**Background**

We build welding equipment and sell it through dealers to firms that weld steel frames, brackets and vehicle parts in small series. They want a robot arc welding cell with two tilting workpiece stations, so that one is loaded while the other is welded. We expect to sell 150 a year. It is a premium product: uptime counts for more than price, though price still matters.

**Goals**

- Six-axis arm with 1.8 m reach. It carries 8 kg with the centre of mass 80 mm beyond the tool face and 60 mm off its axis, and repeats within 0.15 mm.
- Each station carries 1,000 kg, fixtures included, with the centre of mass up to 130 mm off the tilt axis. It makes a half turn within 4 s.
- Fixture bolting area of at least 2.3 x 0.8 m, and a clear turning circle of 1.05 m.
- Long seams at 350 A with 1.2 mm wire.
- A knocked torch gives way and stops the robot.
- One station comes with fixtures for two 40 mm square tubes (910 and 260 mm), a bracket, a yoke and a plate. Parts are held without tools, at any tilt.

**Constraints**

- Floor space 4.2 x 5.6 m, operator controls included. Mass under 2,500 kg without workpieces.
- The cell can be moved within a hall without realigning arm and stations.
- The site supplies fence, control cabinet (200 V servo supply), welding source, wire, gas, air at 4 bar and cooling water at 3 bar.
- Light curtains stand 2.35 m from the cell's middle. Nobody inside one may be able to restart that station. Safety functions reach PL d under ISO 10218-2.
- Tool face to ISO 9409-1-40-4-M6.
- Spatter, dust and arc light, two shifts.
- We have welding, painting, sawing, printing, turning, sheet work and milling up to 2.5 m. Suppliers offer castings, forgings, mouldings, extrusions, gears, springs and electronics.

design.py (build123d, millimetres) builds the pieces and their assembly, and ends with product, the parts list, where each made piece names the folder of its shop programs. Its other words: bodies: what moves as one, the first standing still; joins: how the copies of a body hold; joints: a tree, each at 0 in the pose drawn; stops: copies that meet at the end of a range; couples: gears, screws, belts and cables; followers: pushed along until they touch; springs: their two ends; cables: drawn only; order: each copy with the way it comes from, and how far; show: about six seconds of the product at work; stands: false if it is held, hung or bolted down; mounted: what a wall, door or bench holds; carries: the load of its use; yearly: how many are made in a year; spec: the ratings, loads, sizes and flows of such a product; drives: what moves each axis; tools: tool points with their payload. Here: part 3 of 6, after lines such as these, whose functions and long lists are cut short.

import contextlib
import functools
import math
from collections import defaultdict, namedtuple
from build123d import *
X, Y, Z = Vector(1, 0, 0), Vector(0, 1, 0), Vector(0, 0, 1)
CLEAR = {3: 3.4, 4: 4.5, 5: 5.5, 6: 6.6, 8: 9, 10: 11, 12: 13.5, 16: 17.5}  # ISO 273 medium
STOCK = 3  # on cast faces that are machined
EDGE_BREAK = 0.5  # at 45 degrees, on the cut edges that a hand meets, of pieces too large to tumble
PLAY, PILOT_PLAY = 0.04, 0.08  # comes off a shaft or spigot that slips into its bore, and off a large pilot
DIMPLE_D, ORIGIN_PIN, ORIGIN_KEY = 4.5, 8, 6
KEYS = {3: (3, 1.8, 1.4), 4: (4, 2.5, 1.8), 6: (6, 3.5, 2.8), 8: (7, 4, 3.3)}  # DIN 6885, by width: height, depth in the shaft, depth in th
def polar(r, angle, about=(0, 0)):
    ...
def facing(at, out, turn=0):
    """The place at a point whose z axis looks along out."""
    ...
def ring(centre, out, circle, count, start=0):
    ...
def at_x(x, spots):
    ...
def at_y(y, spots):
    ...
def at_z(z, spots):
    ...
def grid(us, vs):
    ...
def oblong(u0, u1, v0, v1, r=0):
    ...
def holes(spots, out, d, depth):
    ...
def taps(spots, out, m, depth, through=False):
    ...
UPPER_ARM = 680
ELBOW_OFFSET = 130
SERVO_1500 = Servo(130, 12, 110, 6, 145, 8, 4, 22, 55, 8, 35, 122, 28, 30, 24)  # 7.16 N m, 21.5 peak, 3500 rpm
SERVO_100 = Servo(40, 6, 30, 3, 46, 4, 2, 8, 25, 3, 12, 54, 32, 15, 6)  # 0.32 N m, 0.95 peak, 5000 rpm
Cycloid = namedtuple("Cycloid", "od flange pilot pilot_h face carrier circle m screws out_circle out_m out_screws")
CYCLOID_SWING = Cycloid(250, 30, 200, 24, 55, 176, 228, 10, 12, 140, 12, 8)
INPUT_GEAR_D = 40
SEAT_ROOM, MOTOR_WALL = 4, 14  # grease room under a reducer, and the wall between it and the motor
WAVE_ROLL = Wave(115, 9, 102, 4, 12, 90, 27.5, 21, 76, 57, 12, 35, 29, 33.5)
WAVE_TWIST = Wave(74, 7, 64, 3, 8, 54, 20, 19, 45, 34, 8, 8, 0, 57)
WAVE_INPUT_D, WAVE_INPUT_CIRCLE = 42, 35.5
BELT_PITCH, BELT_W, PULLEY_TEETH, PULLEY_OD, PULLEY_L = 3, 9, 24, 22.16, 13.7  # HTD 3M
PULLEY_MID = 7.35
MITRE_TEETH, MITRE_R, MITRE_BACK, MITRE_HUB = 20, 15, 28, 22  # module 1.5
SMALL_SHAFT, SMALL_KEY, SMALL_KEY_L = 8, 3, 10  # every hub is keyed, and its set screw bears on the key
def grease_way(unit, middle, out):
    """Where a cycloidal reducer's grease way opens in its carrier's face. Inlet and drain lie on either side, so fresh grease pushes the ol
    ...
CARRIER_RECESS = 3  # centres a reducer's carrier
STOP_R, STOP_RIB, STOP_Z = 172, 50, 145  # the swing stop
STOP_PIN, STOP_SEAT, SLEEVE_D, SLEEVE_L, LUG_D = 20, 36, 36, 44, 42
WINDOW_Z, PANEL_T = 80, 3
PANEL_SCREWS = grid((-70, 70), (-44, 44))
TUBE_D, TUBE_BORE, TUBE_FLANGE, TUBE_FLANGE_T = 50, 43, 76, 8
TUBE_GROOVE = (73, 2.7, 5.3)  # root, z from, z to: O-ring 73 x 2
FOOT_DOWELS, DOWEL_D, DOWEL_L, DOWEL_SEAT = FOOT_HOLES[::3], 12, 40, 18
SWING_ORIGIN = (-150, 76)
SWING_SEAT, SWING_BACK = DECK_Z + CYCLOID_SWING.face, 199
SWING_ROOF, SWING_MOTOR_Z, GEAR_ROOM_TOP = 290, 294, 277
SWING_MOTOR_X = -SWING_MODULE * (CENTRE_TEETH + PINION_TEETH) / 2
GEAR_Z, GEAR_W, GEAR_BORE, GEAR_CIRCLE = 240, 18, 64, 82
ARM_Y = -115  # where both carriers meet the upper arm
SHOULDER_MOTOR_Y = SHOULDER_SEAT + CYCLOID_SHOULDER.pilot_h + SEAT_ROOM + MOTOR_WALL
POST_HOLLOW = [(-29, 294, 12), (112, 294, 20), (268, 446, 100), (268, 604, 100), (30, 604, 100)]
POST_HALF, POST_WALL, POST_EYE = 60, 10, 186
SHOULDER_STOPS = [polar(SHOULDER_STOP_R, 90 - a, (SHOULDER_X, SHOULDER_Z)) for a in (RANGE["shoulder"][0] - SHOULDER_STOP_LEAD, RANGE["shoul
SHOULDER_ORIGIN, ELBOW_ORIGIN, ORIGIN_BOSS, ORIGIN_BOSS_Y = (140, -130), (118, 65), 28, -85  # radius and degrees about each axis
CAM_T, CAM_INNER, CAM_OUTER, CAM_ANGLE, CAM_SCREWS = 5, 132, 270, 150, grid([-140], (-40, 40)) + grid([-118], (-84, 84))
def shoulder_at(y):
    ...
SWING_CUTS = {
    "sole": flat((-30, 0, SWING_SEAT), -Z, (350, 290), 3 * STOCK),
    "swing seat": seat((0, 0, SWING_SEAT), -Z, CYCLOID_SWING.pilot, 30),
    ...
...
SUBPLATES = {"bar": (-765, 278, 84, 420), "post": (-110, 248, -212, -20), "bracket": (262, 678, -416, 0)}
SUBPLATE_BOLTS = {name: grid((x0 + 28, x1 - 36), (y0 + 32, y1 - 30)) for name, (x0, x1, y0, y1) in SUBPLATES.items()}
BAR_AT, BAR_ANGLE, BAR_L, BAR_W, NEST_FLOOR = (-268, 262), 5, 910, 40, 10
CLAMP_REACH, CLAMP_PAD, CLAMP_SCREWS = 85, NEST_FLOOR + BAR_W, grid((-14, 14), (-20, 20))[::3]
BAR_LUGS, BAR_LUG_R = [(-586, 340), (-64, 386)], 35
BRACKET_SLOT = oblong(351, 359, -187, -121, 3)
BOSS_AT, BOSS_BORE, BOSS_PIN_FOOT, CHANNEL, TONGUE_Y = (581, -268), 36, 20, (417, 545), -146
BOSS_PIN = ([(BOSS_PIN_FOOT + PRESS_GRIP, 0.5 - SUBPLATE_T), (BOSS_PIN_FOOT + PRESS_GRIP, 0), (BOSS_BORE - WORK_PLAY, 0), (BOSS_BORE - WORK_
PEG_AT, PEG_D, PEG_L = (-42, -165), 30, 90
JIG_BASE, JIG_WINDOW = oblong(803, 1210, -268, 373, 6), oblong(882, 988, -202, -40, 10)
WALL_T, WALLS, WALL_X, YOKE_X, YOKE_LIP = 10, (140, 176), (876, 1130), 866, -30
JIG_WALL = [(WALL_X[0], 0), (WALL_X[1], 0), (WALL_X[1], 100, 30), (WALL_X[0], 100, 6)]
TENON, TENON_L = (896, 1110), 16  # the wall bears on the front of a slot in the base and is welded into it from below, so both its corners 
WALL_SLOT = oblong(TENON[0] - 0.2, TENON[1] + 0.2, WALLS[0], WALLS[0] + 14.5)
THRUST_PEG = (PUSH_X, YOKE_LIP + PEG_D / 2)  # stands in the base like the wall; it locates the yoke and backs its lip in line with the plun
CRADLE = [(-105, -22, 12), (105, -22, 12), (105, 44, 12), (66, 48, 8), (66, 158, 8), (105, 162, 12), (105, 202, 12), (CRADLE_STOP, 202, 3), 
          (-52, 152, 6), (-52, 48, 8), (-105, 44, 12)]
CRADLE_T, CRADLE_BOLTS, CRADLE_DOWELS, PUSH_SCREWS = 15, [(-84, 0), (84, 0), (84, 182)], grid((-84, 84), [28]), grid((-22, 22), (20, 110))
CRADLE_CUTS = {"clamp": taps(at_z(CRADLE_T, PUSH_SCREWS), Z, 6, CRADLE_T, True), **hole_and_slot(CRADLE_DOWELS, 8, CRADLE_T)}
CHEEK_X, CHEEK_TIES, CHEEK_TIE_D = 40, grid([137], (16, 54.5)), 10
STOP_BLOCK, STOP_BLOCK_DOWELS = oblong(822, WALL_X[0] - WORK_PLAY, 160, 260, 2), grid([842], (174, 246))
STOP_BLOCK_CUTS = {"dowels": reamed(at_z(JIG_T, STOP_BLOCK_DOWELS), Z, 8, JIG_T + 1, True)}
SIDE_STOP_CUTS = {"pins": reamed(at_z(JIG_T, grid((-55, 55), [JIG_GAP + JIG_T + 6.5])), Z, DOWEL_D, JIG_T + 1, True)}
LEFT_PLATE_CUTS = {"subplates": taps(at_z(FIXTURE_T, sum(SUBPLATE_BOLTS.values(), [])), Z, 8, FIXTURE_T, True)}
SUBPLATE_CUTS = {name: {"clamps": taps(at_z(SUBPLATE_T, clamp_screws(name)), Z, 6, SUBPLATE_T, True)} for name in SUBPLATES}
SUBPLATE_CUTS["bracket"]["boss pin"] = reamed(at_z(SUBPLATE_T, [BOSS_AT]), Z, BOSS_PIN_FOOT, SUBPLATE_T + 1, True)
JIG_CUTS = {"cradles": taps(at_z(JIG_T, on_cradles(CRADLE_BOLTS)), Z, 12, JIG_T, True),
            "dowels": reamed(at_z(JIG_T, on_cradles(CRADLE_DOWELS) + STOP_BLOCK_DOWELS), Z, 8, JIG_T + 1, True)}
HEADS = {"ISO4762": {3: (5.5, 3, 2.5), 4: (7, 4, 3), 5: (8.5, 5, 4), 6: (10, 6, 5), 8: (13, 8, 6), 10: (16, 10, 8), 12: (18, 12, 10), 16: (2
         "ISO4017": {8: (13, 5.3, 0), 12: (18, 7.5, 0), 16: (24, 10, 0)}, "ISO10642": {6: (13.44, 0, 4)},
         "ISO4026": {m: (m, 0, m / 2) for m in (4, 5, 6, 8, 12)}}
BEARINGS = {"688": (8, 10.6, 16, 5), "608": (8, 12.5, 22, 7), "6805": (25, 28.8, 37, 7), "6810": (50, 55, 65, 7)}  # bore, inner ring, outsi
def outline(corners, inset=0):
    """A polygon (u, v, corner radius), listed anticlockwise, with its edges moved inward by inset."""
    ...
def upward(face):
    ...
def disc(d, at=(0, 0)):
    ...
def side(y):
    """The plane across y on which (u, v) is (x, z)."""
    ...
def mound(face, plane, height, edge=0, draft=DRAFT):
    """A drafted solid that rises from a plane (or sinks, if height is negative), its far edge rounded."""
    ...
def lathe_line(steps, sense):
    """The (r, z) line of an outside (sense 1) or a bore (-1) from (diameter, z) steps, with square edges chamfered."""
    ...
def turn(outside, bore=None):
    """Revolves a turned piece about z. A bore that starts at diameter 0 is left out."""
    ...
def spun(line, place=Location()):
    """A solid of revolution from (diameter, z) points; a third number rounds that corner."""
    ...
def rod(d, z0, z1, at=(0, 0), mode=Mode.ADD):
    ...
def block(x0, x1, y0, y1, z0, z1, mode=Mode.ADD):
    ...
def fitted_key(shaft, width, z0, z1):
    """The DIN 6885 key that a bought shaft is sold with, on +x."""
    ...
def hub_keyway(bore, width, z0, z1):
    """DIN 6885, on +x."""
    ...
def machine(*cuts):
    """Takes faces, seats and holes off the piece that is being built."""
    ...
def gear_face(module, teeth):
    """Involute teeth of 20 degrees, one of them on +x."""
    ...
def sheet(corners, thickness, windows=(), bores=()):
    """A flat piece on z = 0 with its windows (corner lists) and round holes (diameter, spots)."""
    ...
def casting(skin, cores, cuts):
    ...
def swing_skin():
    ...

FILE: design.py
@functools.cache
def swing_cores():
    gear_plan = [(118, -118, 118), (118, 118, 118), (-40, 118, 100), (-155, 44, 50), (-155, -44, 50), (-40, -118, 100)]
    with BuildPart() as gears:
        add(mound(outline(gear_plan), Plane.XY.offset(SWING_SEAT + 28), GEAR_ROOM_TOP - SWING_SEAT - 28, 5))
        add(spun([(186, SWING_SEAT - 50), (194, SWING_SEAT + 30)]))
        add(spun([(104, GEAR_ROOM_TOP - 10), (98, SWING_MOTOR_Z + 45)], Pos(SWING_MOTOR_X, 0)))
        add(spun([(88, GEAR_ROOM_TOP - 8), (100, GEAR_ROOM_TOP + 1)]), mode=Mode.SUBTRACT)  # boss for the seal
    with BuildPart() as post:
        for hand in (1, -1):
            add(mound(outline(POST_HOLLOW), side(0), hand * (POST_HALF - POST_WALL), 6))
        add(spun([(250, -POST_HALF), (236, SHOULDER_MOTOR_Y + STOCK)], facing(shoulder_at(0), Y)), mode=Mode.SUBTRACT)
        for stop in at_y(0, SHOULDER_STOPS):
            add(spun([(52, -POST_HALF), (46, STOP_SEAT + 8 - POST_HALF)], facing(stop, Y)), mode=Mode.SUBTRACT)
        wall = SHOULDER_MOTOR_Y - MOTOR_WALL - STOCK
        add(spun([(178, -105), (184, wall), (102, wall), (104, 0), (POST_EYE + 4, 0), (POST_EYE - 2, 105)], facing(shoulder_at(0), Y)))
    return [gears.part, post.part]


def make_swing_housing():
    return casting(swing_skin(), swing_cores(), SWING_CUTS)


def arm_face(inset=0):
    hub, head = Vector(0, 0), Vector(0, UPPER_ARM)
    ends = ((hub, HUB_R - inset), (head, HEAD_R - inset))
    front = [c + (FRONT_CENTRE - c).normalized() * r for c, r in ends]
    back = [c - (BACK_CENTRE - c).normalized() * r for c, r in ends]
    with BuildSketch() as sketch:
        with BuildLine():
            ThreePointArc(back[0], hub - Y * (HUB_R - inset), front[0])
            ThreePointArc(front[0], FRONT_CENTRE - X * (FRONT_R + inset), front[1])
            ThreePointArc(front[1], head + Y * (HEAD_R - inset), back[1])
            ThreePointArc(back[1], BACK_CENTRE - X * (BACK_R - inset), back[0])
        make_face()
    return upward(sketch.face())


@functools.cache
def arm_skin():
    with BuildPart() as skin:
        for hand in (1, -1):
            add(mound(arm_face(), side(ARM_MID), hand * (ARM_INNER - ARM_MID), ARM_EDGE))
        for z, _, pad_d, _ in ARM_HUBS.values():
            add(spun([(pad_d, ARM_LID_Y - STOCK), (pad_d + 3, ARM_MID), (pad_d, ARM_Y + CARRIER_RECESS + STOCK)], facing((0, 0, z), Y)))
            add(spun([(26, ARM_DIMPLE), (36, ARM_DIMPLE + 20)], facing((0, 0, z), Y)), mode=Mode.SUBTRACT)
        for end, (r, angle) in ARM_EARS.items():
            ear = outline(oblong(r - 46, r + ORIGIN_BOSS / 2, -ORIGIN_BOSS / 2, ORIGIN_BOSS / 2, 12))
            for height in (ARM_MID - ARM_Y, EAR_BACK):
                add(mound(Pos(0, ARM_HUBS[end][0]) * Rot(0, 0, angle) * ear, side(ARM_MID), height))
        for lug in ARM_LUGS:
            add(mound(disc(LUG_D, lug), side(ARM_INNER - 2), ARM_INNER - 2 - LUG_Y - STOCK, 0, 4))
    return skin.part


@functools.cache
def arm_cores():
    with BuildPart() as core:
        for hand in (1, -1):
            add(mound(arm_face(ARM_WALL), side(ARM_MID), hand * (ARM_INNER - ARM_MID - ARM_WALL), 6))
        for (z, _, _, opening), r in zip(ARM_HUBS.values(), (HUB_R, HEAD_R)):
            add(spun([(2 * r, ARM_Y - ARM_FLOOR - STOCK), (2 * r + 80, ARM_INNER - ARM_WALL + 2)], facing((0, 0, z), Y)), mode=Mode.SUBTRACT)
            add(spun([(opening - 2, ARM_OUTER - 45), (opening + 2, ARM_MID - 10)], facing((0, 0, z), Y)))
    return [core.part]


def make_upper_arm():
    return casting(arm_skin(), arm_cores(), ARM_CUTS)


@functools.cache
def elbow_skin():
    back, front = BARREL_BACK - STOCK, BARREL_FRONT + STOCK
    with BuildPart() as skin:
        add(mound(outline(TUB), side(0), -TUB_RIM - STOCK))
        add(mound(outline(TUB), side(0), -TUB_FLOOR, 6))
        add(mound(disc(2 * ELBOW_R - 3), side(0), -ELBOW_SEAT + STOCK))
        add(mound(disc(ORIGIN_BOSS + 2, polar(*ELBOW_ORIGIN)), side(-16), -ELBOW_SEAT - 16 + STOCK))
        for stop in ELBOW_STOPS.values():
            add(mound(disc(52, stop), side(-16), -ELBOW_SEAT - 16 + STOCK, 0, 3))
        add(spun([(0, back - 2), (116, back), (BARREL_D, 70), (BARREL_D, 225), (BARREL_D - 4, front), (0, front + 2)], facing(roll_at(0), X)))
        add(mound(outline(oblong(back - 2, 88, TUB_TOP + 4, 170, 12)), side(0), -HOOD_Y[1] - 2, 7))  # over the roll pinion
        for hand in (1, -1):
            add(mound(outline(oblong(40, 200, 70, ELBOW_OFFSET, 12)), side(0), 40 if hand > 0 else -58))  # web between tub and barrel
            add(mound(outline(oblong(62, 128, 170, FEEDER_PAD_Z + STOCK, 4)), side(0), hand * 30))
        add(mound(outline(oblong(36, 86, 40, ELBOW_OFFSET, 12)), side(0), 56))
        add(mound(outline(oblong(34, 84, 70, 100, 6)), side(0), -TUB_RIM + 1))
    return skin.part


@functools.cache
def elbow_cores():
    wall, inner = ELBOW_MOTOR_Y - MOTOR_WALL - STOCK, BARREL_BACK + MOTOR_WALL
    with BuildPart() as tub:
        add(mound(outline(TUB, TUB_WALL - 1), side(0), -ELBOW_MOTOR_Y - STOCK, 3))
        add(mound(outline(TUB, TUB_WALL - 1), side(0), -TUB_RIM - 40))
        add(spun([(149, -110), (154, wall), (87, wall), (89, 0)], facing((0, 0, 0), Y)))
    with BuildPart() as barrel:
        add(spun([(0, inner), (92, inner + 1.5), (100, 70), (100, 125), (104, 145), (104, 205), (84, 222), (84, 315), (0, 317)], facing(roll_at(0), X)))
        add(mound(outline(oblong(inner + 1, 78, ELBOW_OFFSET - 29, ELBOW_OFFSET + 29, 6)), side(0), -ROLL_MOTOR_Y - 28, 3))
        add(mound(disc(36, ELBOW_STOPS["rear"]), side(ELBOW_SEAT), -STOP_SEAT - 5, 3, 3), mode=Mode.SUBTRACT)  # boss behind the stop's seat
    return [tub.part, barrel.part]


def make_elbow_housing():
    return casting(elbow_skin(), elbow_cores(), ELBOW_CUTS)


def elbow_dome(wall):
    """The cover's teardrop and dome; with a wall, the core inside them."""
    joint, drop = side(TUB_RIM - STOCK), outline([(x, z, max(r, 38)) for x, z, r in TUB], 11 + wall)
    with BuildPart() as dome:
        for face, rise, edge in ((drop, COVER_RISE, 16), (disc(DOME_D - 2 * wall, DOME_AT), DOME_RISE, 22)):
            add(mound(face, joint, wall - rise - STOCK, edge - wall, 3))
        add(mound(drop, joint, 25, 0, 3) if wall else mound(outline(TUB, 1), joint, -COVER_FLANGE - STOCK, 1))
    return dome.part


def make_elbow_cover():
    return casting(elbow_dome(0), [elbow_dome(COVER_WALL)], ELBOW_COVER_CUTS)


def hood_form(wall):
    """The hood's outside; with a wall, the room in it, which is open in front and below."""
    y0, y1 = HOOD_Y[0] + wall, HOOD_Y[1] - wall
    with BuildPart() as form:
        extrude(side(y1) * outline([(x + 2 * wall * (x > 0), z - 2 * wall * (z < ELBOW_OFFSET), *r) for x, z, *r in HOOD], wall), y1 - y0)
        rim = [e for y in (y0, y1) for e in form.edges().filter_by_position(Axis.Y, y - 0.1, y + 0.1) if e.center().X < BARREL_BACK - 1 and e.center().Z > TUB_TOP + 2]
        fillet(rim, 7 - wall)
    return form.part


def hood_half(keep):
    """The hood parts at its grommet, and each half comes off to its own side, under the feeder."""
    y0, y1 = HOOD_Y
    shell, room = hood_form(0), hood_form(HOOD_WALL)
    with BuildPart() as hood:
        add(shell)
        for y, z in HOOD_SCREWS:
            lug = oblong(y - 6, y0 + 2, z - 7, z + 7, 1) if y < y0 else oblong(y - 6, y + 6, z - 8.5, z + 6, 1)
            extrude(Plane.YZ.offset(BARREL_BACK) * outline(lug), -HOOD_LUG)
        add(room, mode=Mode.SUBTRACT)
        block(BARREL_BACK - 7, BARREL_BACK, y0, y1, TUB_TOP, 112, Mode.SUBTRACT)
        machine(holes(at_x(BARREL_BACK, HOOD_SCREWS), X, CLEAR[4], HOOD_LUG), holes([HOOD_EXIT], -X, 16, 2 * HOOD_WALL))
        split(bisect_by=side(HOOD_EXIT[1]), keep=keep)
        if keep is Keep.TOP:
            extrude(side(y1) * disc(2 * ELBOW_R + 4), y1 - y0, mode=Mode.SUBTRACT)  # clears the reducer's boss
    return hood.part


def make_roll_hood():
    return hood_half(Keep.BOTTOM)


def make_hood_side():
    return hood_half(Keep.TOP)


@functools.cache
def forearm_skin():
    return spun([(0, FOREARM_ROOT - STOCK - 2), *FOREARM_LINE, (0, FOREARM_END + STOCK + 2)], facing((0, 0, 0), X))


@functools.cache
def forearm_cores():
    root, end, (waist, x, blend) = ROOT_SPIGOT - 2 * STOCK, WRIST_SPIGOT - 2 * STOCK, FOREARM_LINE[2]
    line = [(0, FOREARM_ROOT - 52), (root, FOREARM_ROOT - 50), (root, 350, 60), (waist - 2 * FOREARM_WALL, x, blend), (75, FOREARM_END - 50),
            (end, FOREARM_END - 32), (end, FOREARM_END + 50), (0, FOREARM_END + 52)]
    return [spun(line, facing((0, 0, 0), X))]


def make_forearm():
    return casting(forearm_skin(), forearm_cores(), FOREARM_CUTS)


@functools.cache
def wrist_skin():
    end, neck = WRIST_NECK - SPIGOT_L - STOCK, FOREARM_LINE[-1][0]
    with BuildPart() as skin:
        for hand in (1, -1):
            add(mound(outline(WRIST_SIDE, -1), side(0), hand * (WRIST_HALF + STOCK)))
        add(spun([(0, end - 1.5), (78, end), (78, WRIST_NECK - 6), (neck, WRIST_NECK - STOCK), (neck, WRIST_BACK + 25)], facing((0, 0, 0), X)))
    return skin.part


@functools.cache
def wrist_cores():
    with BuildPart() as motors:
        for hand in (1, -1):
            add(mound(outline([(-192, -45, 24), (-104, -45, 8), (-64, 1, 36), (-72, 45, 8), (-192, 45, 24)]), side(0), hand * 31, 5))
            add(mound(outline(oblong(-187, -89, -25, 30, 6)), side(0), hand * (WRIST_HALF + 30)))
        add(spun([(0, WRIST_NECK - 71), (52, WRIST_NECK - 70), (52, WRIST_NECK + 4), (72, WRIST_NECK + 22), (72, WRIST_BACK - 12), (56, WRIST_BACK), (56, -170)], facing((0, 0, 0), X)))
    with BuildPart() as fork:
        for hand in (1, -1):
            add(mound(outline(FORK), side(0), hand * FORK_HALF, 2))
    return [motors.part, fork.part]


def make_wrist_housing():
    return casting(wrist_skin(), wrist_cores(), WRIST_CUTS)

def wrist_band(wall):
    """The raised band and its boss; with a wall, the hollows behind them."""
    root = WRIST_COVER_H - COVER_WALL - 2
    for face in (outline(WRIST_BAND, wall), disc(WRIST_BOSS - 2 * wall)):
        add(mound(face, side(root), root + wall - WRIST_COVER_H - WRIST_BAND_H, 3, 3))


def wrist_cover_skin():
    with BuildPart() as skin:
        add(mound(outline(WRIST_SIDE), side(-STOCK), -WRIST_COVER_H - STOCK, WRIST_COVER_EDGE, 3))
        wrist_band(0)
    return skin.part


def wrist_cover_cores():
    joint, high = side(-STOCK), WRIST_COVER_H + STOCK
    with BuildPart() as core:
        add(mound(outline(WRIST_SIDE, COVER_WALL), joint, COVER_WALL - high, WRIST_COVER_EDGE - COVER_WALL, 3))
        wrist_band(COVER_WALL)
        for x, z in WRIST_COVER_SCREWS:
            boss = oblong(x - 6, x + 6, *sorted((z - math.copysign(6, z), z + math.copysign(20, z))), 5)
            add(mound(outline(boss), side(WRIST_COVER_H), high + 1), mode=Mode.SUBTRACT)
        add(mound(outline(WRIST_SIDE, COVER_WALL), joint, 20, 0, 3))
    return [core.part]


def make_wrist_cover():
    return casting(wrist_cover_skin(), wrist_cover_cores(), WRIST_COVER_CUTS)


# ==== The arm's machined pieces
def make_wrist_body():
    with BuildPart() as body:
        extrude(side(0) * outline(BODY_SIDE), BODY_HALF, both=True)
        machine(*BODY_CUTS.values())
    return body.part


def turned(profile, cuts=None, groove=None):
    with BuildPart() as part:
        turn(*profile)
        if groove:
            root, z0, z1 = groove
            revolve(Plane.XZ * outline(oblong(root / 2, root, z0, z1)), Axis.Z, mode=Mode.SUBTRACT)
        machine(*(cuts or {}).values())
    return part.part


def make_centre_tube():
    return turned(CENTRE_TUBE, groove=TUBE_GROOVE)


def make_roll_shaft():
    return turned(ROLL_SHAFT, ROLL_SHAFT_CUTS)


def make_roll_flange():
    return turned(ROLL_FLANGE, ROLL_FLANGE_CUTS)


def make_trunnion():
    return turned(TRUNNION, TRUNNION_CUTS)


def make_bearing_cap():
    return turned(BEARING_CAP, BEARING_CAP_CUTS)


def make_cross_shaft():
    return turned(CROSS_SHAFT, CROSS_SHAFT_CUTS)


def make_tool_flange():
    return turned(TOOL_FLANGE, TOOL_FLANGE_CUTS)


def gear_cuts(gear):
    """The set screw in a gear's hub, on +x."""
    return {"set screw": taps([(gear.hub / 2, 0, (gear.width + gear.length) / 2)], X, gear.screw, (gear.hub - gear.bore) / 2 + 1, True)}


def spur_gear(gear, cuts):
    with BuildPart() as part:
        extrude(gear_face(gear.module, gear.teeth), gear.width)
        if gear.hub:
            rod(gear.hub, gear.width, gear.length)
        add(spun([(2 * r, z) for r, z in lathe_line([(gear.bore, 0), (gear.bore, gear.length)], -1)]), mode=Mode.SUBTRACT)
        if gear.key:
            hub_keyway(gear.bore, gear.key, 0, gear.length)
        machine(*cuts.values())
    return part.part


def make_centre_gear():
    return spur_gear(CENTRE_GEAR, CENTRE_GEAR_CUTS)


def make_swing_pinion():
    return spur_gear(SWING_PINION, gear_cuts(SWING_PINION))


def make_roll_gear():
    return spur_gear(ROLL_GEAR, gear_cuts(ROLL_GEAR))


def make_roll_pinion():
    return spur_gear(ROLL_PINION, gear_cuts(ROLL_PINION))


def make_cable_tube():
    with BuildPart() as tube:
        rod(CABLE_TUBE_D, 0, CABLE_TUBE_L)
        Hole(CABLE_TUBE_D / 2 - CABLE_TUBE_WALL)
    return tube.part


def make_tube_bush():
    return turned(TUBE_BUSH)


def make_zone_cam():
    edges = [polar(2 * CAM_OUTER, 180 + k * CAM_ANGLE / 2) for k in (-1, 0, 1)]
    with BuildPart() as cam:
        with BuildSketch():
            Circle(CAM_OUTER)
            Circle(CAM_INNER, mode=Mode.SUBTRACT)
            Polygon((0, 0), *edges, align=None, mode=Mode.INTERSECT)
        extrude(amount=CAM_T)
        fillet(cam.edges().filter_by(Axis.Z), 5)
        chamfer(cam.faces().filter_by(Plane.XY).edges(), EDGE_BREAK)
        for d, spots in ((CLEAR[6], CAM_SCREWS), (STOP_PIN + 8, [(-STOP_R, 0)]), (ORIGIN_PIN + 2, [SWING_ORIGIN])):
            with Locations(*spots):
                Hole(d / 2)
    return cam.part


def make_motor_plate():
    slots = [oblong(-4.5, 4.5, v - 2.25, v + 2.25, 2.25) for v in (-MOTOR_PLATE_SCREW, MOTOR_PLATE_SCREW)]  # to tension the belt
    with BuildPart() as plate:
        sheet(MOTOR_PLATE, MOTOR_PLATE_T, slots, [(SERVO_100.pilot + 0.5, [(0, 0)])])
        machine(*MOTOR_PLATE_CUTS.values())
    return plate.part


def hub_lid(end):
    _, _, pad_d, opening = ARM_HUBS[end]
    with BuildPart() as lid:
        rod(pad_d, 0, PANEL_T)
        with PolarLocations((pad_d + opening) / 4, 4, 45):
            Hole(CLEAR[4] / 2)
    return lid.part


def make_shoulder_lid():
    return hub_lid("shoulder")


def make_elbow_lid():
    return hub_lid("elbow")


def make_motor_collar():
    half = SERVO_1500.square / 2 + 1
    with BuildPart() as collar:
        rod(216, 0, PANEL_T)
        extrude(outline(oblong(-half, half, -half, half, 12)), PANEL_T, mode=Mode.SUBTRACT)
        extrude(outline(oblong(-half - 26, 0, -24, 24, 6)), PANEL_T, mode=Mode.SUBTRACT)  # passes the sockets, then their cables
        with PolarLocations(101, 4, 45):
            Hole(CLEAR[4] / 2)
    return collar.part


def flat_piece(corners, thickness, windows=(), bores=(), cuts=None):
    with BuildPart() as part:
        sheet(corners, thickness, windows, bores)
        machine(*(cuts or {}).values())
    return part.part


def dressed_plate(corners, thickness, windows=(), bores=(), cuts=None):
    """A flat piece whose outline and windows have their edges broken on both faces."""
    with BuildPart() as part:
        sheet(corners, thickness, windows)
        chamfer(part.faces().filter_by(Plane.XY).edges(), EDGE_BREAK)
        machine(*(holes(at_z(0, spots), -Z, d, thickness) for d, spots in bores), *(cuts or {}).values())
    return part.part


def make_connector_panel():
    return flat_piece(PANEL, PANEL_T, (), [(CLEAR[5], [*PANEL_SCREWS, PANEL_EARTH]), *socket_holes(PANEL_SOCKETS)], PANEL_CUTS)


def make_battery_board():
    return flat_piece(BOARD, BOARD_T, (), [(3.2, BOARD_SCREWS), (2.6, CELL_PEGS)])


def make_junction_board():
    return flat_piece(BOARD, BOARD_T, (), [(3.2, BOARD_SCREWS)])


# ==== Release and torch
def make_release_adapter():
    return turned(ADAPTER, ADAPTER_CUTS)


def make_release_cylinder():
    return turned(CYLINDER, CYLINDER_CUTS)


def make_release_cap():
    return turned(CAP, CAP_CUTS)


def make_release_floor():
    return turned(RELEASE_FLOOR, RELEASE_FLOOR_CUTS, FLOOR_GROOVE)


def make_release_piston():
    return turned(PISTON, PISTON_CUTS, PISTON_GROOVE)


def bush(outer, inner, length):
    with BuildPart() as part:
        rod(outer, 0, length)
        Hole(inner / 2)
    return part.part


def make_release_spring():
    return bush(RELEASE_SPRING.outer, RELEASE_SPRING.outer - 2 * RELEASE_SPRING.wire, RELEASE_SPRING.fitted)


def make_torch_holder():
    return flat_piece(HOLDER, HOLDER_T, cuts=HOLDER_CUTS)


def make_torch_body():
    return turned(TORCH_BODY, TORCH_CUTS)


def make_torch_block():
    with BuildPart() as torch_block:
        add(turned(TORCH_BLOCK, TORCH_BLOCK_CUTS))
        for way in (Z, -Z):
            add(spun([(0, LINER_GAP / 2 - 1.8), (LINER_WAY, LINER_GAP / 2)], facing((0, 0, BRAKE_Z), way)), mode=Mode.SUBTRACT)  # funnels into the wire's way
    return torch_block.part


def make_neck_foot():
    return turned(NECK_FOOT, NECK_FOOT_CUTS)


def make_neck_head():
    return turned(NECK_HEAD, NECK_HEAD_CUTS)


def make_neck_washer():
    return turned(NECK_WASHER)


def make_nozzle_ring():
    return turned(NOZZLE_RING)


def make_neck_sleeve():
    return turned(NECK_SLEEVE, NECK_SLEEVE_CUTS)


def past_bend(length):
    """The place on the neck's axis that far beyond its bend."""
    return Pos(-NECK_R, 0, NECK_STRAIGHT) * Rot(0, -NECK_ANGLE, 0) * Pos(NECK_R, 0, length)


def neck_tube(tube):
    with BuildSketch() as section:
        with Locations((tube.off, 0)):
            Circle(tube.d / 2)
            if tube.wall:
                Circle(tube.d / 2 - tube.wall, mode=Mode.SUBTRACT)
    with BuildPart() as neck:
        extrude(Pos(0, 0, tube.root) * section.face(), NECK_STRAIGHT - tube.root)
        revolve(Pos(0, 0, NECK_STRAIGHT) * section.face(), Axis((-NECK_R, 0, NECK_STRAIGHT), -Y), NECK_ANGLE)
        extrude(past_bend(0) * section.face(), tube.end)
    return neck.part


def make_gas_tube():
    return neck_tube(GAS_TUBE)


def make_inner_water_rib():
    return neck_tube(INNER_RIB)


def make_outer_water_rib():
    return neck_tube(OUTER_RIB)


def make_current_tube():
    return neck_tube(CURRENT_TUBE)


def make_torch_neck():
    return neck_tube(OUTER_TUBE)


def make_gas_diffuser():
    return turned(DIFFUSER, DIFFUSER_CUTS, DIFFUSER_RELIEF)


# ==== Wire feeder
def make_feeder_bracket():
    return dressed_plate(BRACKET, BRACKET_T, cuts=BRACKET_CUTS)


def make_bracket_foot():
    return flat_piece(BRACKET_FOOT, BRACKET_T, (), [(CLEAR[8], FEEDER_PAD_SCREWS)])


def make_feeder_plate():
    return flat_piece(FEEDER_PLATE, PLATE_T, (), [(24, [FEED_AT])], FEEDER_PLATE_CUTS)


def make_pressure_lever():
    return flat_piece(LEVER, LEVER_T, cuts=LEVER_CUTS)


def make_wire_guide():
    with BuildPart() as guide:
        Box(GUIDE_L, GUIDE_W, GUIDE_H)
        machine(*GUIDE_CUTS.values())
    return guide.part


def make_feed_roll():
    root, z = FEED_GROOVE
    with BuildPart() as roll:
        turn(*FEED_ROLL)
        revolve(Plane.XZ * outline([(root / 2, z), *(polar(4, a, (root / 2, z)) for a in (-30, 30))]), Axis.Z, mode=Mode.SUBTRACT)
        machine(*FEED_ROLL_CUTS.values())
    return roll.part


def make_roll_hub():
    return turned(ROLL_HUB, ROLL_HUB_CUTS)


def make_pressure_spring():
    return bush(FEED_SPRING.outer, FEED_SPRING.outer - 2 * FEED_SPRING.wire, FEED_SPRING.fitted)


def make_feeder_cover():
    """Its closed face lies on z = 0."""
    with BuildPart() as cover:
        extrude(outline(FEEDER), FEEDER_COVER_H)
        chamfer(cover.faces().sort_by(Axis.Z)[0].edges(), 2)
        extrude(Plane.XY.offset(3) * outline(FEEDER, 3), FEEDER_COVER_H, mode=Mode.SUBTRACT)
        block(-142, 22, 350, 370, 10, FEEDER_COVER_H, Mode.SUBTRACT)  # for the lever
        extrude(outline(FEEDER_SEAM), 0.9, mode=Mode.SUBTRACT)
        block(20, 60, WIRE_Z - 16, WIRE_Z + 16, 8, FEEDER_COVER_H, Mode.SUBTRACT)  # for the couplings
        block(-200, -170, WIRE_Z - 11, WIRE_Z + 16, 12, FEEDER_COVER_H, Mode.SUBTRACT)  # the sloping wall ends at its full thickness
        for spot in FEEDER_COVER_SCREWS:
            rod(11, 1, FEEDER_COVER_H, spot)
        machine(holes(at_z(0, FEEDER_COVER_SCREWS), -Z, CLEAR[4], FEEDER_COVER_H), holes(at_z(0, [VALVE_AT]), -Z, 33, FEEDER_COVER_H))
    return cover.part


# ==== Chassis
def box_tube(plane, w, h, wall, r, length):
    extrude(plane * outline(oblong(-w / 2, w / 2, -h / 2, h / 2, r)), length)
    extrude(plane * outline(oblong(-w / 2, w / 2, -h / 2, h / 2, r), wall), length, mode=Mode.SUBTRACT)


def make_sole_plate():
    return dressed_plate(oblong(-20, END_W + 70, -90, 90, 10), SOLE_T, (), [(22, grid([END_W + 38], (-50, 50)))])


def make_end_beam_side():
    return dressed_plate(oblong(-END_HALF, END_HALF, SOLE_T, END_H - DECK_T), SKIN_T, END_WINDOWS, [(CLEAR[6], END_TOOLING)])


def make_end_beam_cap():
    return flat_piece(END_CAP, SKIN_T, (), [(GLAND_HOLE, [STOP_BOX_AT])], END_CAP_CUTS)


def make_head_beam_cap():
    return flat_piece(END_CAP, SKIN_T, (), [(GLAND_HOLE, [STOP_BOX_AT]), (GRIP_HOLE, [(END_W / 2, DUCT_Z)])], HEAD_CAP_CUTS)


def make_tail_deck():
    return dressed_plate(oblong(0, END_W, -END_HALF, END_HALF), DECK_T, (), [(40, CELL_CABLE_WAYS), (CLEAR[8], DECK_TOOLING)])


def make_head_deck():
    return dressed_plate(oblong(0, END_W, -END_HALF, END_HALF), DECK_T, (), [(40, CELL_CABLE_WAYS), (CLEAR[8], DECK_TOOLING), (22.5, RETURN_SOCKETS), *socket_holes(DECK_SOCKETS)], HEAD_DECK_CUTS)


def beam_web(half, thickness, windows):
    """Its lower edge and its windows have their edges broken; the top and the ends are seams."""
    with BuildPart() as web:
        sheet(oblong(-half, half, BEAM_LOW, BEAM_TOP - DECK_T), thickness, windows)
        faces = web.faces().filter_by(Plane.XY)
        chamfer([*faces.edges().group_by(Axis.Y)[0], *(edge for face in faces for edge in face.inner_wires().edges())], EDGE_BREAK)
    return web.part


def make_beam_side():
    return beam_web(END_X, SKIN_T, BEAM_WINDOWS)


def make_beam_deck():
    with BuildPart() as deck:
        sheet(oblong(-END_X, END_X, -BEAM_HALF, BEAM_HALF), DECK_T, (), [(30, ZONE_SENSORS)])
        chamfer(deck.edges().filter_by(Axis.X).group_by(Axis.Z)[-1], EDGE_BREAK)
    return deck.part


def make_bulkhead():
    return beam_web(BEAM_HALF - SKIN_T, DECK_T, END_WINDOWS[2:])

def make_robot_pad():
    with BuildPart() as plate:
        sheet(ROBOT_PAD, PAD_T)
        chamfer(plate.edges().group_by(Axis.Z)[-1], EDGE_BREAK)
        machine(*ROBOT_PAD_CUTS.values())
    return plate.part


def make_zone_bracket():
    with BuildPart() as bracket:
        box_tube(Plane.YZ.offset(-ZONE_BRACKET_L / 2), *PEDESTAL_SECTION, ZONE_BRACKET_L)
        machine(*ZONE_BRACKET_CUTS.values())
    return bracket.part


def make_duct_flange():
    return flat_piece(oblong(-66, 66, -38, 38, 8), DUCT_PLATE_T, (), [(DUCT_WAY, [(0, 0)]), (CLEAR[8], DUCT_BOLTS)])


def make_floor_duct():
    with BuildPart() as duct:
        box_tube(Plane.XY, *DUCT_SECTION, DUCT_L)
    return duct.part


def make_button_post():
    with BuildPart() as post:
        box_tube(Plane.XY, *DUCT_SECTION, READY_POST_L)
        machine(*BUTTON_POST_CUTS.values())
    return post.part


def make_post_foot():
    return flat_piece(oblong(-60, 60, -90, 90, 10), DUCT_PLATE_T, (), [(CLEAR[12], grid([0], (-65, 65))), (48, [(0, 0)])])  # open, to fit the grommet and draw the cable


def make_hose_stand():
    return flat_piece(STAND, BRACKET_T, (), [(CONDUIT_HOLE, [CONDUIT_AT])], STAND_CUTS)


def make_conduit_insulator():
    return flat_piece(CONDUIT_PLATE, PLATE_T, cuts=CONDUIT_PLATE_CUTS)


def make_screen_post():
    with BuildPart() as post:
        box_tube(Plane.XY, *POST_SECTION, POST_L)
        chamfer(post.edges().group_by(Axis.Z)[-1], EDGE_BREAK)
        machine(*POST_CUTS.values())
    return post.part


# ==== Positioners and frames
def mitred_rail(length):
    """Along x, its long side toward -y."""
    with BuildPart() as rail:
        box_tube(Plane.YZ.offset(-length / 2), *RAIL_SECTION, length)
        reach = (length - RAIL_W) / 2
        extrude(outline([(-reach - RAIL_W, -RAIL_W), (reach + RAIL_W, -RAIL_W), (reach - RAIL_W, RAIL_W), (RAIL_W - reach, RAIL_W)]), RAIL_H, both=True, mode=Mode.INTERSECT)
    return rail.part


def make_frame_rail():
    with BuildPart() as rail:
        add(mitred_rail(FRAME_L))
        machine(*RAIL_CUTS.values())
    return rail.part


def make_rail_strip():
    with BuildPart() as strip:
        Box(STRIP_L, STRIP_W, STRIP_T)
        machine(*STRIP_CUTS.values())
    return strip.part


def make_frame_end():
    with BuildPart() as end:
        add(mitred_rail(FRAME_W))
        machine(*FRAME_END_CUTS.values())
    return end.part


def make_frame_lug():
    return flat_piece([(-35, 0), (-35, -26, 6), (35, -26, 6), (35, 0)], END_PLATE_T)


def make_head_plate():
    return dressed_plate(oblong(-190, 190, -105, 105, 20), END_PLATE_T, cuts=HEAD_PLATE_CUTS)


def make_tail_plate():
    return flat_piece(oblong(-150, 150, -FRAME_TOP, FRAME_TOP, 8), END_PLATE_T, (), [(TAIL_D + 0.1, [(0, 0)])])


def make_tail_doubler():
    return flat_piece(DOUBLER, DOUBLER_T, (), [(CLEAR[12], [(0, VENT_Z)])])


def make_tail_shaft():
    return turned(TAIL_SHAFT)


def make_faceplate():
    with BuildPart() as plate:
        rod(FACEPLATE_D, 0, FACEPLATE_T)
        chamfer(plate.edges().filter_by(GeomType.CIRCLE), EDGE_BREAK)
        machine(*FACEPLATE_CUTS.values())
    return plate.part


def make_head_insulator():
    return flat_piece(HEAD_JOINT, INSULATOR_T, (), [(CLEAR[12], FACEPLATE_BOLTS), (DOWEL_D + 0.3, FACEPLATE_DOWELS)])


def make_headstock():
    return dressed_plate(HEADSTOCK, HEADSTOCK_T, cuts=HEADSTOCK_CUTS)


def make_headstock_foot():
    return flat_piece(oblong(0, END_W + 6, -HEAD_HALF - 8, HEAD_HALF + 8, 10), END_PLATE_T, (), [(HEAD_HOLE, HEAD_BOLTS)], HEAD_FOOT_CUTS)


def make_headstock_rib():
    return dressed_plate([(0, 0), (140, 0), (140, 25, 10), (25, 315, 10), (0, 315)], DECK_T)


def make_tail_pedestal():
    with BuildPart() as pedestal:
        box_tube(Plane.XY, *PEDESTAL_SECTION, TAIL_PAD_Z - END_H)
    return pedestal.part


def make_tail_shim():
    return flat_piece(oblong(-30, 30, -103, 103, 12), SHIM_T, PILLOW_SLOTS)


def make_tail_pad():
    return flat_piece(TAIL_PAD, END_PLATE_T, cuts=TAIL_PAD_CUTS)


def make_brush_insulator():
    """It lies under the tail bearing too."""
    return flat_piece(TAIL_PAD, INSULATOR_T, (), [(BUSH_HOLE, [(BRUSH_X, y) for _, y in BRUSH_SCREWS]), (CLEAR[16], PILLOW_SPOTS)])


# ==== Fixtures
def make_left_fixture_plate():
    return dressed_plate(LEFT_PLATE, FIXTURE_T, [LEFT_WINDOW], [(CLEAR[12], LEFT_BOLTS)], LEFT_PLATE_CUTS)


def make_right_fixture_plate():
    return dressed_plate(RIGHT_PLATE, FIXTURE_T, (), [(CLEAR[12], RIGHT_BOLTS)])


def make_under_plate():
    return dressed_plate(UNDER_PLATE, FIXTURE_T, UNDER_WINDOWS, [(CLEAR[12], UNDER_BOLTS)])


def make_under_subplate():
    return flat_piece(UNDER_SUBPLATE, SUBPLATE_T, TONGUED_WINDOWS)


def make_window_plate():
    return flat_piece(WINDOW_PLATE, SUBPLATE_T, [WINDOW_SLOT])


def subplate(name, windows=()):
    return dressed_plate(oblong(*SUBPLATES[name], 5), SUBPLATE_T, windows, [(CLEAR[8], SUBPLATE_BOLTS[name])], SUBPLATE_CUTS[name])


def make_bar_subplate():
    return subplate("bar")


def make_post_subplate():
    return subplate("post")


def make_bracket_subplate():
    return subplate("bracket", [BRACKET_SLOT])


def make_nest():
    half = BAR_W / 2 + 0.3
    return flat_piece([(-45, 0), (45, 0), (34, 44, 3), (half, 44, 2), (half, NEST_FLOOR), (-half, NEST_FLOOR), (-half, 44, 2), (-34, 44, 3)], NEST_T)


def make_end_stop():
    return flat_piece([(-14, 0), (14, 0), (14, CLAMP_PAD + 4, 4), (-14, CLAMP_PAD + 4, 4)], NEST_T)


def make_bar_lug():
    return flat_piece([(-BAR_LUG_R, 0), (BAR_LUG_R, 0), (BAR_LUG_R, BAR_LUG_R, 30), (-BAR_LUG_R, BAR_LUG_R, 30)], NEST_T)


def make_boss_pin():
    return turned(BOSS_PIN)


def make_channel_tongue():
    x0, x1 = CHANNEL[0] + WORK_PLAY, CHANNEL[1] - WORK_PLAY
    return flat_piece([(x0, 0), (x1, 0), (x1, 18), (x1 - 5, 30), (x0 + 5, 30), (x0, 18)], NEST_T)


def round_bar(d, length):
    with BuildPart() as bar:
        rod(d, 0, length)
    return bar.part


def make_locating_peg():
    return round_bar(PEG_D, PEG_L)


def make_jig_foot():
    return flat_piece(oblong(815, 1198, -20, 20, 3), JIG_GAP)


def make_jig_base():
    return dressed_plate(JIG_BASE, JIG_T, [JIG_WINDOW, WALL_SLOT], [(PEG_D + 0.2, [THRUST_PEG])], JIG_CUTS)


def make_jig_wall():
    return flat_piece([JIG_WALL[0], (TENON[0], 0), (TENON[0], -TENON_L), (TENON[1], -TENON_L), (TENON[1], 0), *JIG_WALL[1:]], WALL_T)


def make_stop_block():
    return flat_piece(STOP_BLOCK, JIG_T, cuts=STOP_BLOCK_CUTS)


def make_clamp_cradle():
    return flat_piece(CRADLE, CRADLE_T, (), [(CLEAR[12], CRADLE_BOLTS)], CRADLE_CUTS)


def make_cradle_cheek():
    return flat_piece([(0, 0), (150, 0), (150, 70, 6), (120, 70, 6), (95, 25, 10), (50, 25, 10), (35, 62, 6), (0, 62, 6)], NEST_T,
                      (), [(CHEEK_TIE_D + 0.2, CHEEK_TIES)])


def make_cheek_tie():
    return round_bar(CHEEK_TIE_D, 2 * (CHEEK_X + NEST_T))


def make_side_stop():
    return flat_piece([(-85, 0), (95, 0), (95, 48, 6), (40, 48, 4), (40, 62, 4), (-30, 62, 4), (-30, 48, 4), (-85, 48, 6)], JIG_T, cuts=SIDE_STOP_CUTS)


def make_stop_gusset():
    return flat_piece([(0, 0), (66, 0), (66, 8, 2), (8, 56, 2), (0, 56)], NEST_T)


# ==== Bought parts and units
@functools.cache
def screw(standard, m, length):
    across, height, key = HEADS[standard][m]
    with BuildPart() as part:
        head = {"ISO4762": [(m, 0), (across, 0), (across, 0.9 * height), (0.9 * across, height)], "ISO10642": [(m, (m - across) / 2), (across, 0)]}
        add(spun([(m - 1, -length), (m, 0.5 - length), *head.get(standard, [(m, 0)])]))
        with BuildSketch(Plane.XY.offset(height)):
            RegularPolygon((key or across) / 2, 6, major_radius=False)
        extrude(amount=-m / 2 if key else -height, mode=Mode.SUBTRACT if key else Mode.ADD)
    return part.part


def servo_section(motor):
    """The frame's section, its corners relieved for the screws."""
    half, notch = motor.square / 2, motor.circle / math.sqrt(8) - 0.8 * motor.m - 1
    quarter = [Vector(half, notch), Vector(notch, notch), Vector(notch, half)]
    return outline([(*tuple(p.rotate(Axis.Z, a))[:2], motor.m / 2) for a in (0, 90, 180, 270) for p in quarter])


def servo_sockets(motor):
    """Middles of the power socket and of the encoder socket."""
    return [Vector((motor.square + motor.socket) / 2, 0, z) for z in (0.8 * motor.socket - motor.stator, -motor.stator - motor.brake - motor.encoder / 2)]


def servo_stator(motor):
    """Flange face on z = 0, shaft toward +z, sockets toward +x."""
    half = motor.square / 2
    with BuildPart() as stator:
        extrude(outline(oblong(-half, half, -half, half, half / 4)), -motor.flange)
        extrude(servo_section(motor), -motor.stator)
        rod(motor.pilot - PLAY, 0, motor.pilot_h)
        with Locations(servo_sockets(motor)[0]):
            Box(motor.socket, motor.socket + 4, motor.socket + 4)
        rod(half + 1, 6 - motor.stator, -motor.flange - 4, mode=Mode.SUBTRACT)
        Hole(motor.shaft / 2 + 0.05)
        machine(holes(ring((0, 0, 0), Z, motor.circle, motor.screws, 45), Z, CLEAR[motor.m], motor.flange))
    return stator.part


def servo_rotor(motor):
    with BuildPart() as rotor:
        rod(motor.shaft - 0.02, -motor.stator - motor.brake - 6, motor.shaft_l)
        rod(motor.square / 2, 6.2 - motor.stator, -motor.flange - 4.2)  # magnets
        rod(0.6 * motor.square, -motor.stator - 8, -motor.stator - 4)  # brake disc
        rod(0.5 * motor.square, -motor.stator - motor.brake - 6, -motor.stator - motor.brake - 4)  # code disc
        fitted_key(motor.shaft, motor.key, motor.shaft_l - 2 - motor.key_l, motor.shaft_l - 2)
    return rotor.part


def servo_brake(motor):
    with BuildPart() as brake:
        extrude(Plane.XY.offset(-motor.stator) * servo_section(motor), -motor.brake)
        rod(0.6 * motor.square + 2, -motor.stator - 8.2, -motor.stator - 3.8, mode=Mode.SUBTRACT)
        Hole(motor.shaft / 2 + 0.5)
    return brake.part


def servo_encoder(motor):
    top, socket = -motor.stator - motor.brake, servo_sockets(motor)[1]
    with BuildPart() as encoder:
        rod(0.8 * motor.square, top - motor.encoder, top)
        fillet(encoder.faces().sort_by(Axis.Z)[0].edges(), 2)
        block(0, motor.square / 2 + motor.socket, -motor.socket / 2 - 1, motor.socket / 2 + 1, socket.Z - motor.encoder / 3, socket.Z + motor.encoder / 3)
        rod(0.6 * motor.square, top - 9, top, mode=Mode.SUBTRACT)
    return encoder.part


def case_holes(unit):
    return holes(ring((0, 0, unit.flange), Z, unit.circle, unit.screws, 180 / unit.screws * isinstance(unit, Cycloid)), Z, CLEAR[unit.m], unit.flange)


def output_taps(unit):
    m, depth = (unit.out_m, 1.8 * unit.out_m) if isinstance(unit, Cycloid) else (unit.m, 8)
    return taps(ring((0, 0, unit.face), Z, unit.out_circle, unit.out_screws, 22.5 * (unit is WAVE_TWIST)), Z, m, depth, True)


def cycloid_case(unit):
    """It seats on z = 0, and the carrier looks toward +z."""
    with BuildPart() as case:
        d, top = unit.pilot - PILOT_PLAY, unit.face - 5
        turn([(d, -unit.pilot_h), (d, -12), (unit.pilot - 5, -12), (unit.pilot - 5, -8), (d, -8), (d, 0), (unit.od, 0), (unit.od, unit.flange), (d, unit.flange), (d, top)],
             [(unit.carrier + 0.1, -unit.pilot_h), (unit.carrier + 0.1, 0), (unit.carrier - 16, 0), (unit.carrier - 16, 18), (unit.carrier + 0.1, 18), (unit.carrier + 0.1, top)])
        machine(case_holes(unit))
    return case.part


def cycloid_carrier(unit):
    d, low = unit.carrier - PILOT_PLAY, 2 - unit.pilot_h
    with BuildPart() as carrier:
        turn([(d, low), (d, -0.1), (d - 17, -0.1), (d - 17, 18.1), (d, 18.1), (d, unit.face)])
        rod(71.1 if unit is CYCLOID_SWING else INPUT_GEAR_D + 0.1, low, unit.face - 8.8, mode=Mode.SUBTRACT)
        if unit is CYCLOID_SWING:
            Hole(TUBE_D / 2 + 0.5)
            rod(84.1, -0.05, 10.05, mode=Mode.SUBTRACT)  # the input's bearing
        machine(output_taps(unit), holes([grease_way(unit, (0, 0, unit.face), Z)], Z, 8, unit.face - low))  # past cranks and pins
    return carrier.part


def cycloid_input(unit, motor):
    flange = -unit.pilot_h - SEAT_ROOM - MOTOR_WALL
    with BuildPart() as gear:
        turn([(INPUT_GEAR_D, flange + 10), (INPUT_GEAR_D, flange + motor.shaft_l + 5), (24, flange + motor.shaft_l + 5), (24, unit.face - 9)])
        rod(motor.shaft, flange, flange + motor.shaft_l, mode=Mode.SUBTRACT)
        hub_keyway(motor.shaft, motor.key, flange, flange + motor.shaft_l)
    return gear.part


def sleeve_taps():
    return taps(ring((0, 0, SWING_SEAT - GEAR_Z), -Z, GEAR_CIRCLE, 6), -Z, 5, 9, True)


def swing_sleeve():
    seat_z, top = SWING_SEAT - GEAR_Z, CYCLOID_SWING.face - 9
    return turned(([(GEAR_BORE - PLAY, seat_z - 10), (GEAR_BORE - PLAY, seat_z), (96, seat_z), (96, seat_z + 9), (71, seat_z + 9), (71, 0), (84, 0), (84, 10), (71, 10), (71, top)],
                   [(TUBE_D + 4, seat_z - 10), (TUBE_D + 4, top)]), {"gear": sleeve_taps()})


def wave_case(unit):
    with BuildPart() as case:
        d = unit.body - PLAY
        turn([(d, -unit.depth), (d, 0), (unit.od, 0), (unit.od, unit.flange), (d, unit.flange), (d, unit.face - 4)],
             [(unit.shaft + 0.1, -unit.depth), (unit.shaft + 0.1, 2), (unit.out_d + 0.1, 2), (unit.out_d + 0.1, unit.face - 4)])
        machine(case_holes(unit))
    return case.part


def wave_output(unit):
    with BuildPart() as output:
        turn([(unit.out_d - PLAY, 2.1), (unit.out_d - PLAY, unit.face)])
        rod(unit.out_circle - 4, 2, 9, mode=Mode.SUBTRACT)
        if unit.bore:
            Hole(unit.shaft / 2 + 0.05)
        machine(output_taps(unit))
    return output.part


def wave_input_taps():
    return taps(ring((0, 0, -WAVE_ROLL.tail), -Z, WAVE_INPUT_CIRCLE, 6), -Z, 3, 5, True)


def wave_input(unit):
    with BuildPart() as shaft:
        rod(unit.shaft - 0.02, -unit.tail, unit.face - 1 if unit.bore else 8)
        rod(unit.out_circle - 4.2, 2.2, 8.8)  # wave generator
        if unit.bore:
            rod(WAVE_INPUT_D - PLAY, -unit.tail, -unit.depth - 0.4)
            Hole(unit.bore / 2)
            machine(wave_input_taps())
        else:
            fitted_key(unit.shaft, SMALL_KEY, 1 - unit.tail, 14 - unit.tail)
        if unit is WAVE_TWIST:
            rod(12, MITRE_BACK - TWIST_SEAT, -unit.depth - 0.4)  # the mitre gear's shoulder
    return shaft.part


def pulley_tap():
    return taps([(PULLEY_OD / 2, 0, PULLEY_MID)], X, 4, PULLEY_OD / 2 - 3, True)


def pulley():
    with BuildPart() as part:
        with BuildSketch(Plane.XY.offset(1)):
            Circle(PULLEY_OD / 2)
            with PolarLocations(PULLEY_OD / 2 - 0.3, PULLEY_TEETH, 7.5):
                Circle(0.98, mode=Mode.SUBTRACT)
        extrude(amount=PULLEY_L - 1)
        for d, z0, z1 in ((10.5, 0, 1), (26, 1, 2.2), (26, PULLEY_L - 1.2, PULLEY_L)):
            rod(d, z0, z1)
        Hole(SMALL_SHAFT / 2)
        hub_keyway(SMALL_SHAFT, SMALL_KEY, 0, PULLEY_L)
        machine(pulley_tap())
    return part.part


def belt(centres):
    # Round two pulleys on the x axis; the teeth that lie in their grooves are left off
    with BuildPart() as part:
        with BuildSketch():
            with Locations((centres / 2, 0)):
                SlotCenterToCenter(abs(centres), PULLEY_OD + 2.4)
                SlotCenterToCenter(abs(centres), PULLEY_OD, mode=Mode.SUBTRACT)
                with GridLocations(BELT_PITCH, PULLEY_OD - 0.4, round(abs(centres) / BELT_PITCH) - 4, 2):
                    Circle(0.9)
        extrude(amount=BELT_W / 2, both=True)
    return part.part


def mitre_tap():
    return taps([(MITRE_HUB / 2, 0, MITRE_BACK - 4.5)], X, 4, 8, True)


def mitre_gear():
    """The cones' apex is the origin."""
    flank = [(12.5, -5.6), (15, -4.1), (17.2, -1.6), (17.2, 1.6), (15, 4.1), (12.5, 5.6)]  # radius and angle on the pitch circle's plane
    teeth = lambda z: Plane.XY.offset(z) * outline([polar(r * z / MITRE_R, a + 360 * k / MITRE_TEETH) for k in range(MITRE_TEETH) for r, a in flank])
    with BuildPart() as gear:
        loft([teeth(10.5), teeth(17)], ruled=True)
        add(spun([(32, 11), (32, 14), (27, 16.5)]), mode=Mode.INTERSECT)
        rod(MITRE_HUB, 16, MITRE_BACK)
        Hole(SMALL_SHAFT / 2)
        hub_keyway(SMALL_SHAFT, SMALL_KEY, 0, MITRE_BACK)
        machine(mitre_tap())
    return gear.part


def solid_of(line, bore=0):
    with BuildPart() as part:
        add(spun(line))
        if bore:
            Hole(bore / 2)
    return part.part


def inner_ring(size):
    bore, land, _, width = BEARINGS[size]
    return bush(land, bore, width)


def outer_ring(size):
    _, land, outside, width = BEARINGS[size]
    return bush(outside, land + 0.1, width)


def o_ring(bore, cord):
    with BuildPart() as part:
        Torus((bore + cord) / 2, cord / 2)
    return part.part


def shaft_seal(size):
    """Its lip looks toward z = 0."""
    section = [(-0.02, 0.25), (0.18, 0.12), (0.27, 0.75), (0.8, 0.75), (0.8, 0), (1, 0), (1, 1), (0.09, 1)]
    with BuildPart() as seal:
        revolve(Plane.XZ * outline([((size.shaft + u * (size.seat - size.shaft)) / 2, v * size.width) for u, v in section]), Axis.Z)
    return seal.part


def hexagon_part(m, stud, across, height, top=(), bore=0, way=0):
    """A stud below z = 0, a hexagon on it, a turned top or a tapped bore, and a way through."""
    with BuildPart() as part:
        with BuildSketch():
            RegularPolygon(across / 2, 6, major_radius=False)
        extrude(amount=height)
        add(spun([(m, -stud), (m, height), *top]))
        if bore:
            rod(m, height - bore, height, mode=Mode.SUBTRACT)
        if way:
            Hole(way / 2)
    return part.part


def dowel(d, length):
    return turned(([(d, 0), (d, length)],))


def parallel_key(width, length):
    """Its back lies on z = 0."""
    with BuildPart() as key:
        with BuildSketch():
            SlotOverall(length, width, rotation=90)
        extrude(amount=-KEYS[width][0])
    return key.part


def nut(m, across, height):
    with BuildPart() as part:
        with BuildSketch():
            RegularPolygon(across / 2, 6, major_radius=False)
        extrude(amount=height)
        Hole(m / 2)
    return part.part


def grease_nipple():
    return hexagon_part(6, 5.5, 7, 3, [(4, 4), (4, 6), (6.5, 7.5), (4, 10)])


def ball(d):
    with BuildPart() as part:
        Sphere(d / 2)
    return part.part


def release_switch():
    with BuildPart() as switch:
        add(hexagon_part(8, 27, 10, 9))
        rod(4.1, -27, -15.5, mode=Mode.SUBTRACT)
    return switch.part


def air_fitting():
    return hexagon_part(5, 5, 10, 12, [(8, 12), (8, 16)], way=2.5)


def cone_screw():
    """Its cone, if it ran to a point, would end 11 below its top."""
    with BuildPart() as part:
        add(spun([(2, -10), (8, -7), (8, 0)]))
        with BuildSketch():
            RegularPolygon(2, 6, major_radius=False)
        extrude(amount=-4, mode=Mode.SUBTRACT)
    return part.part


def cable_end():
    return hexagon_part(10, 12, 14, 10, [(13, 10), (13, 30)], way=6)


def water_nipple():
    return hexagon_part(5, 5, 7, 4, [(4.6, 10), (6, 10), (4.6, 14)], way=3)


def wire_coupling(across, d, length):
    return hexagon_part(COUPLING_M, COUPLING_STUD, across, 8, [(d, 8), (d, length - 2), (d - 4, length)], way=3)


def guide_tube():
    """It butts on the coupling at z = 0; both ends are funnelled."""
    length = GUIDE_OFF + GUIDE_L / 2 - COUPLING_STUD - GUIDE_NOSE
    return turned(([(GUIDE_TUBE_D, 0), (GUIDE_TUBE_D, length - 3), (3.6, length)], [(3.4, 0), (2, 2), (2, length - 1.5), (3.2, length)]))


def swing_bolt():
    with BuildPart() as bolt:  # DIN 444 B; its eye lies round the y axis
        extrude(side(0) * disc(14), 3.5, both=True)
        rod(6, 5, 70)
        extrude(side(0) * disc(6), 4, both=True, mode=Mode.SUBTRACT)
    return bolt.part


def pressure_knob():
    with BuildPart() as knob:
        turn([(14, 0), (14, 5), (22, 5), (22, 14)], [(6, 0), (6, 14)])
        with PolarLocations(11.5, 12):
            Hole(1.5)
    return knob.part


def contact_tip():
    return solid_of([(6, -8), (6, 0), (8, 0), (8, TIP_L - 13), (5, TIP_L - 8)], WIRE_D + 0.2)


def gas_nozzle():
    grip = NECK_D / 2 - 0.035
    with BuildPart() as nozzle:
        revolve(Plane.XZ * outline([(grip, 0), (12, 0), (12, 48), (9, 68), (7.5, 68), (10, 48), (10, NOZZLE_SEAT), (grip, NOZZLE_SEAT)]), Axis.Z)
    return nozzle.part


def gas_valve():
    return solid_of([(8, -9), (8, 0), (22, 0), (22, 18), (30, 18), (30, 55, 3)])


def shoulder_screw(m, d, length):
    return solid_of([(m, -9), (m, 0), (d - 0.02, 0), (d - 0.02, length + 0.2), (d + 5, length + 0.2), (d + 5, length + m - 0.3, 1)])


def feed_motor_shaft():
    end = WIRE_Y + ROLL_W / 2 - PLATE_Y
    with BuildPart() as shaft:
        rod(FEED_SHAFT - 0.02, -29.9, end - 2)
        fitted_key(FEED_SHAFT, SMALL_KEY, end - 20, end - 8)
    return shaft.part
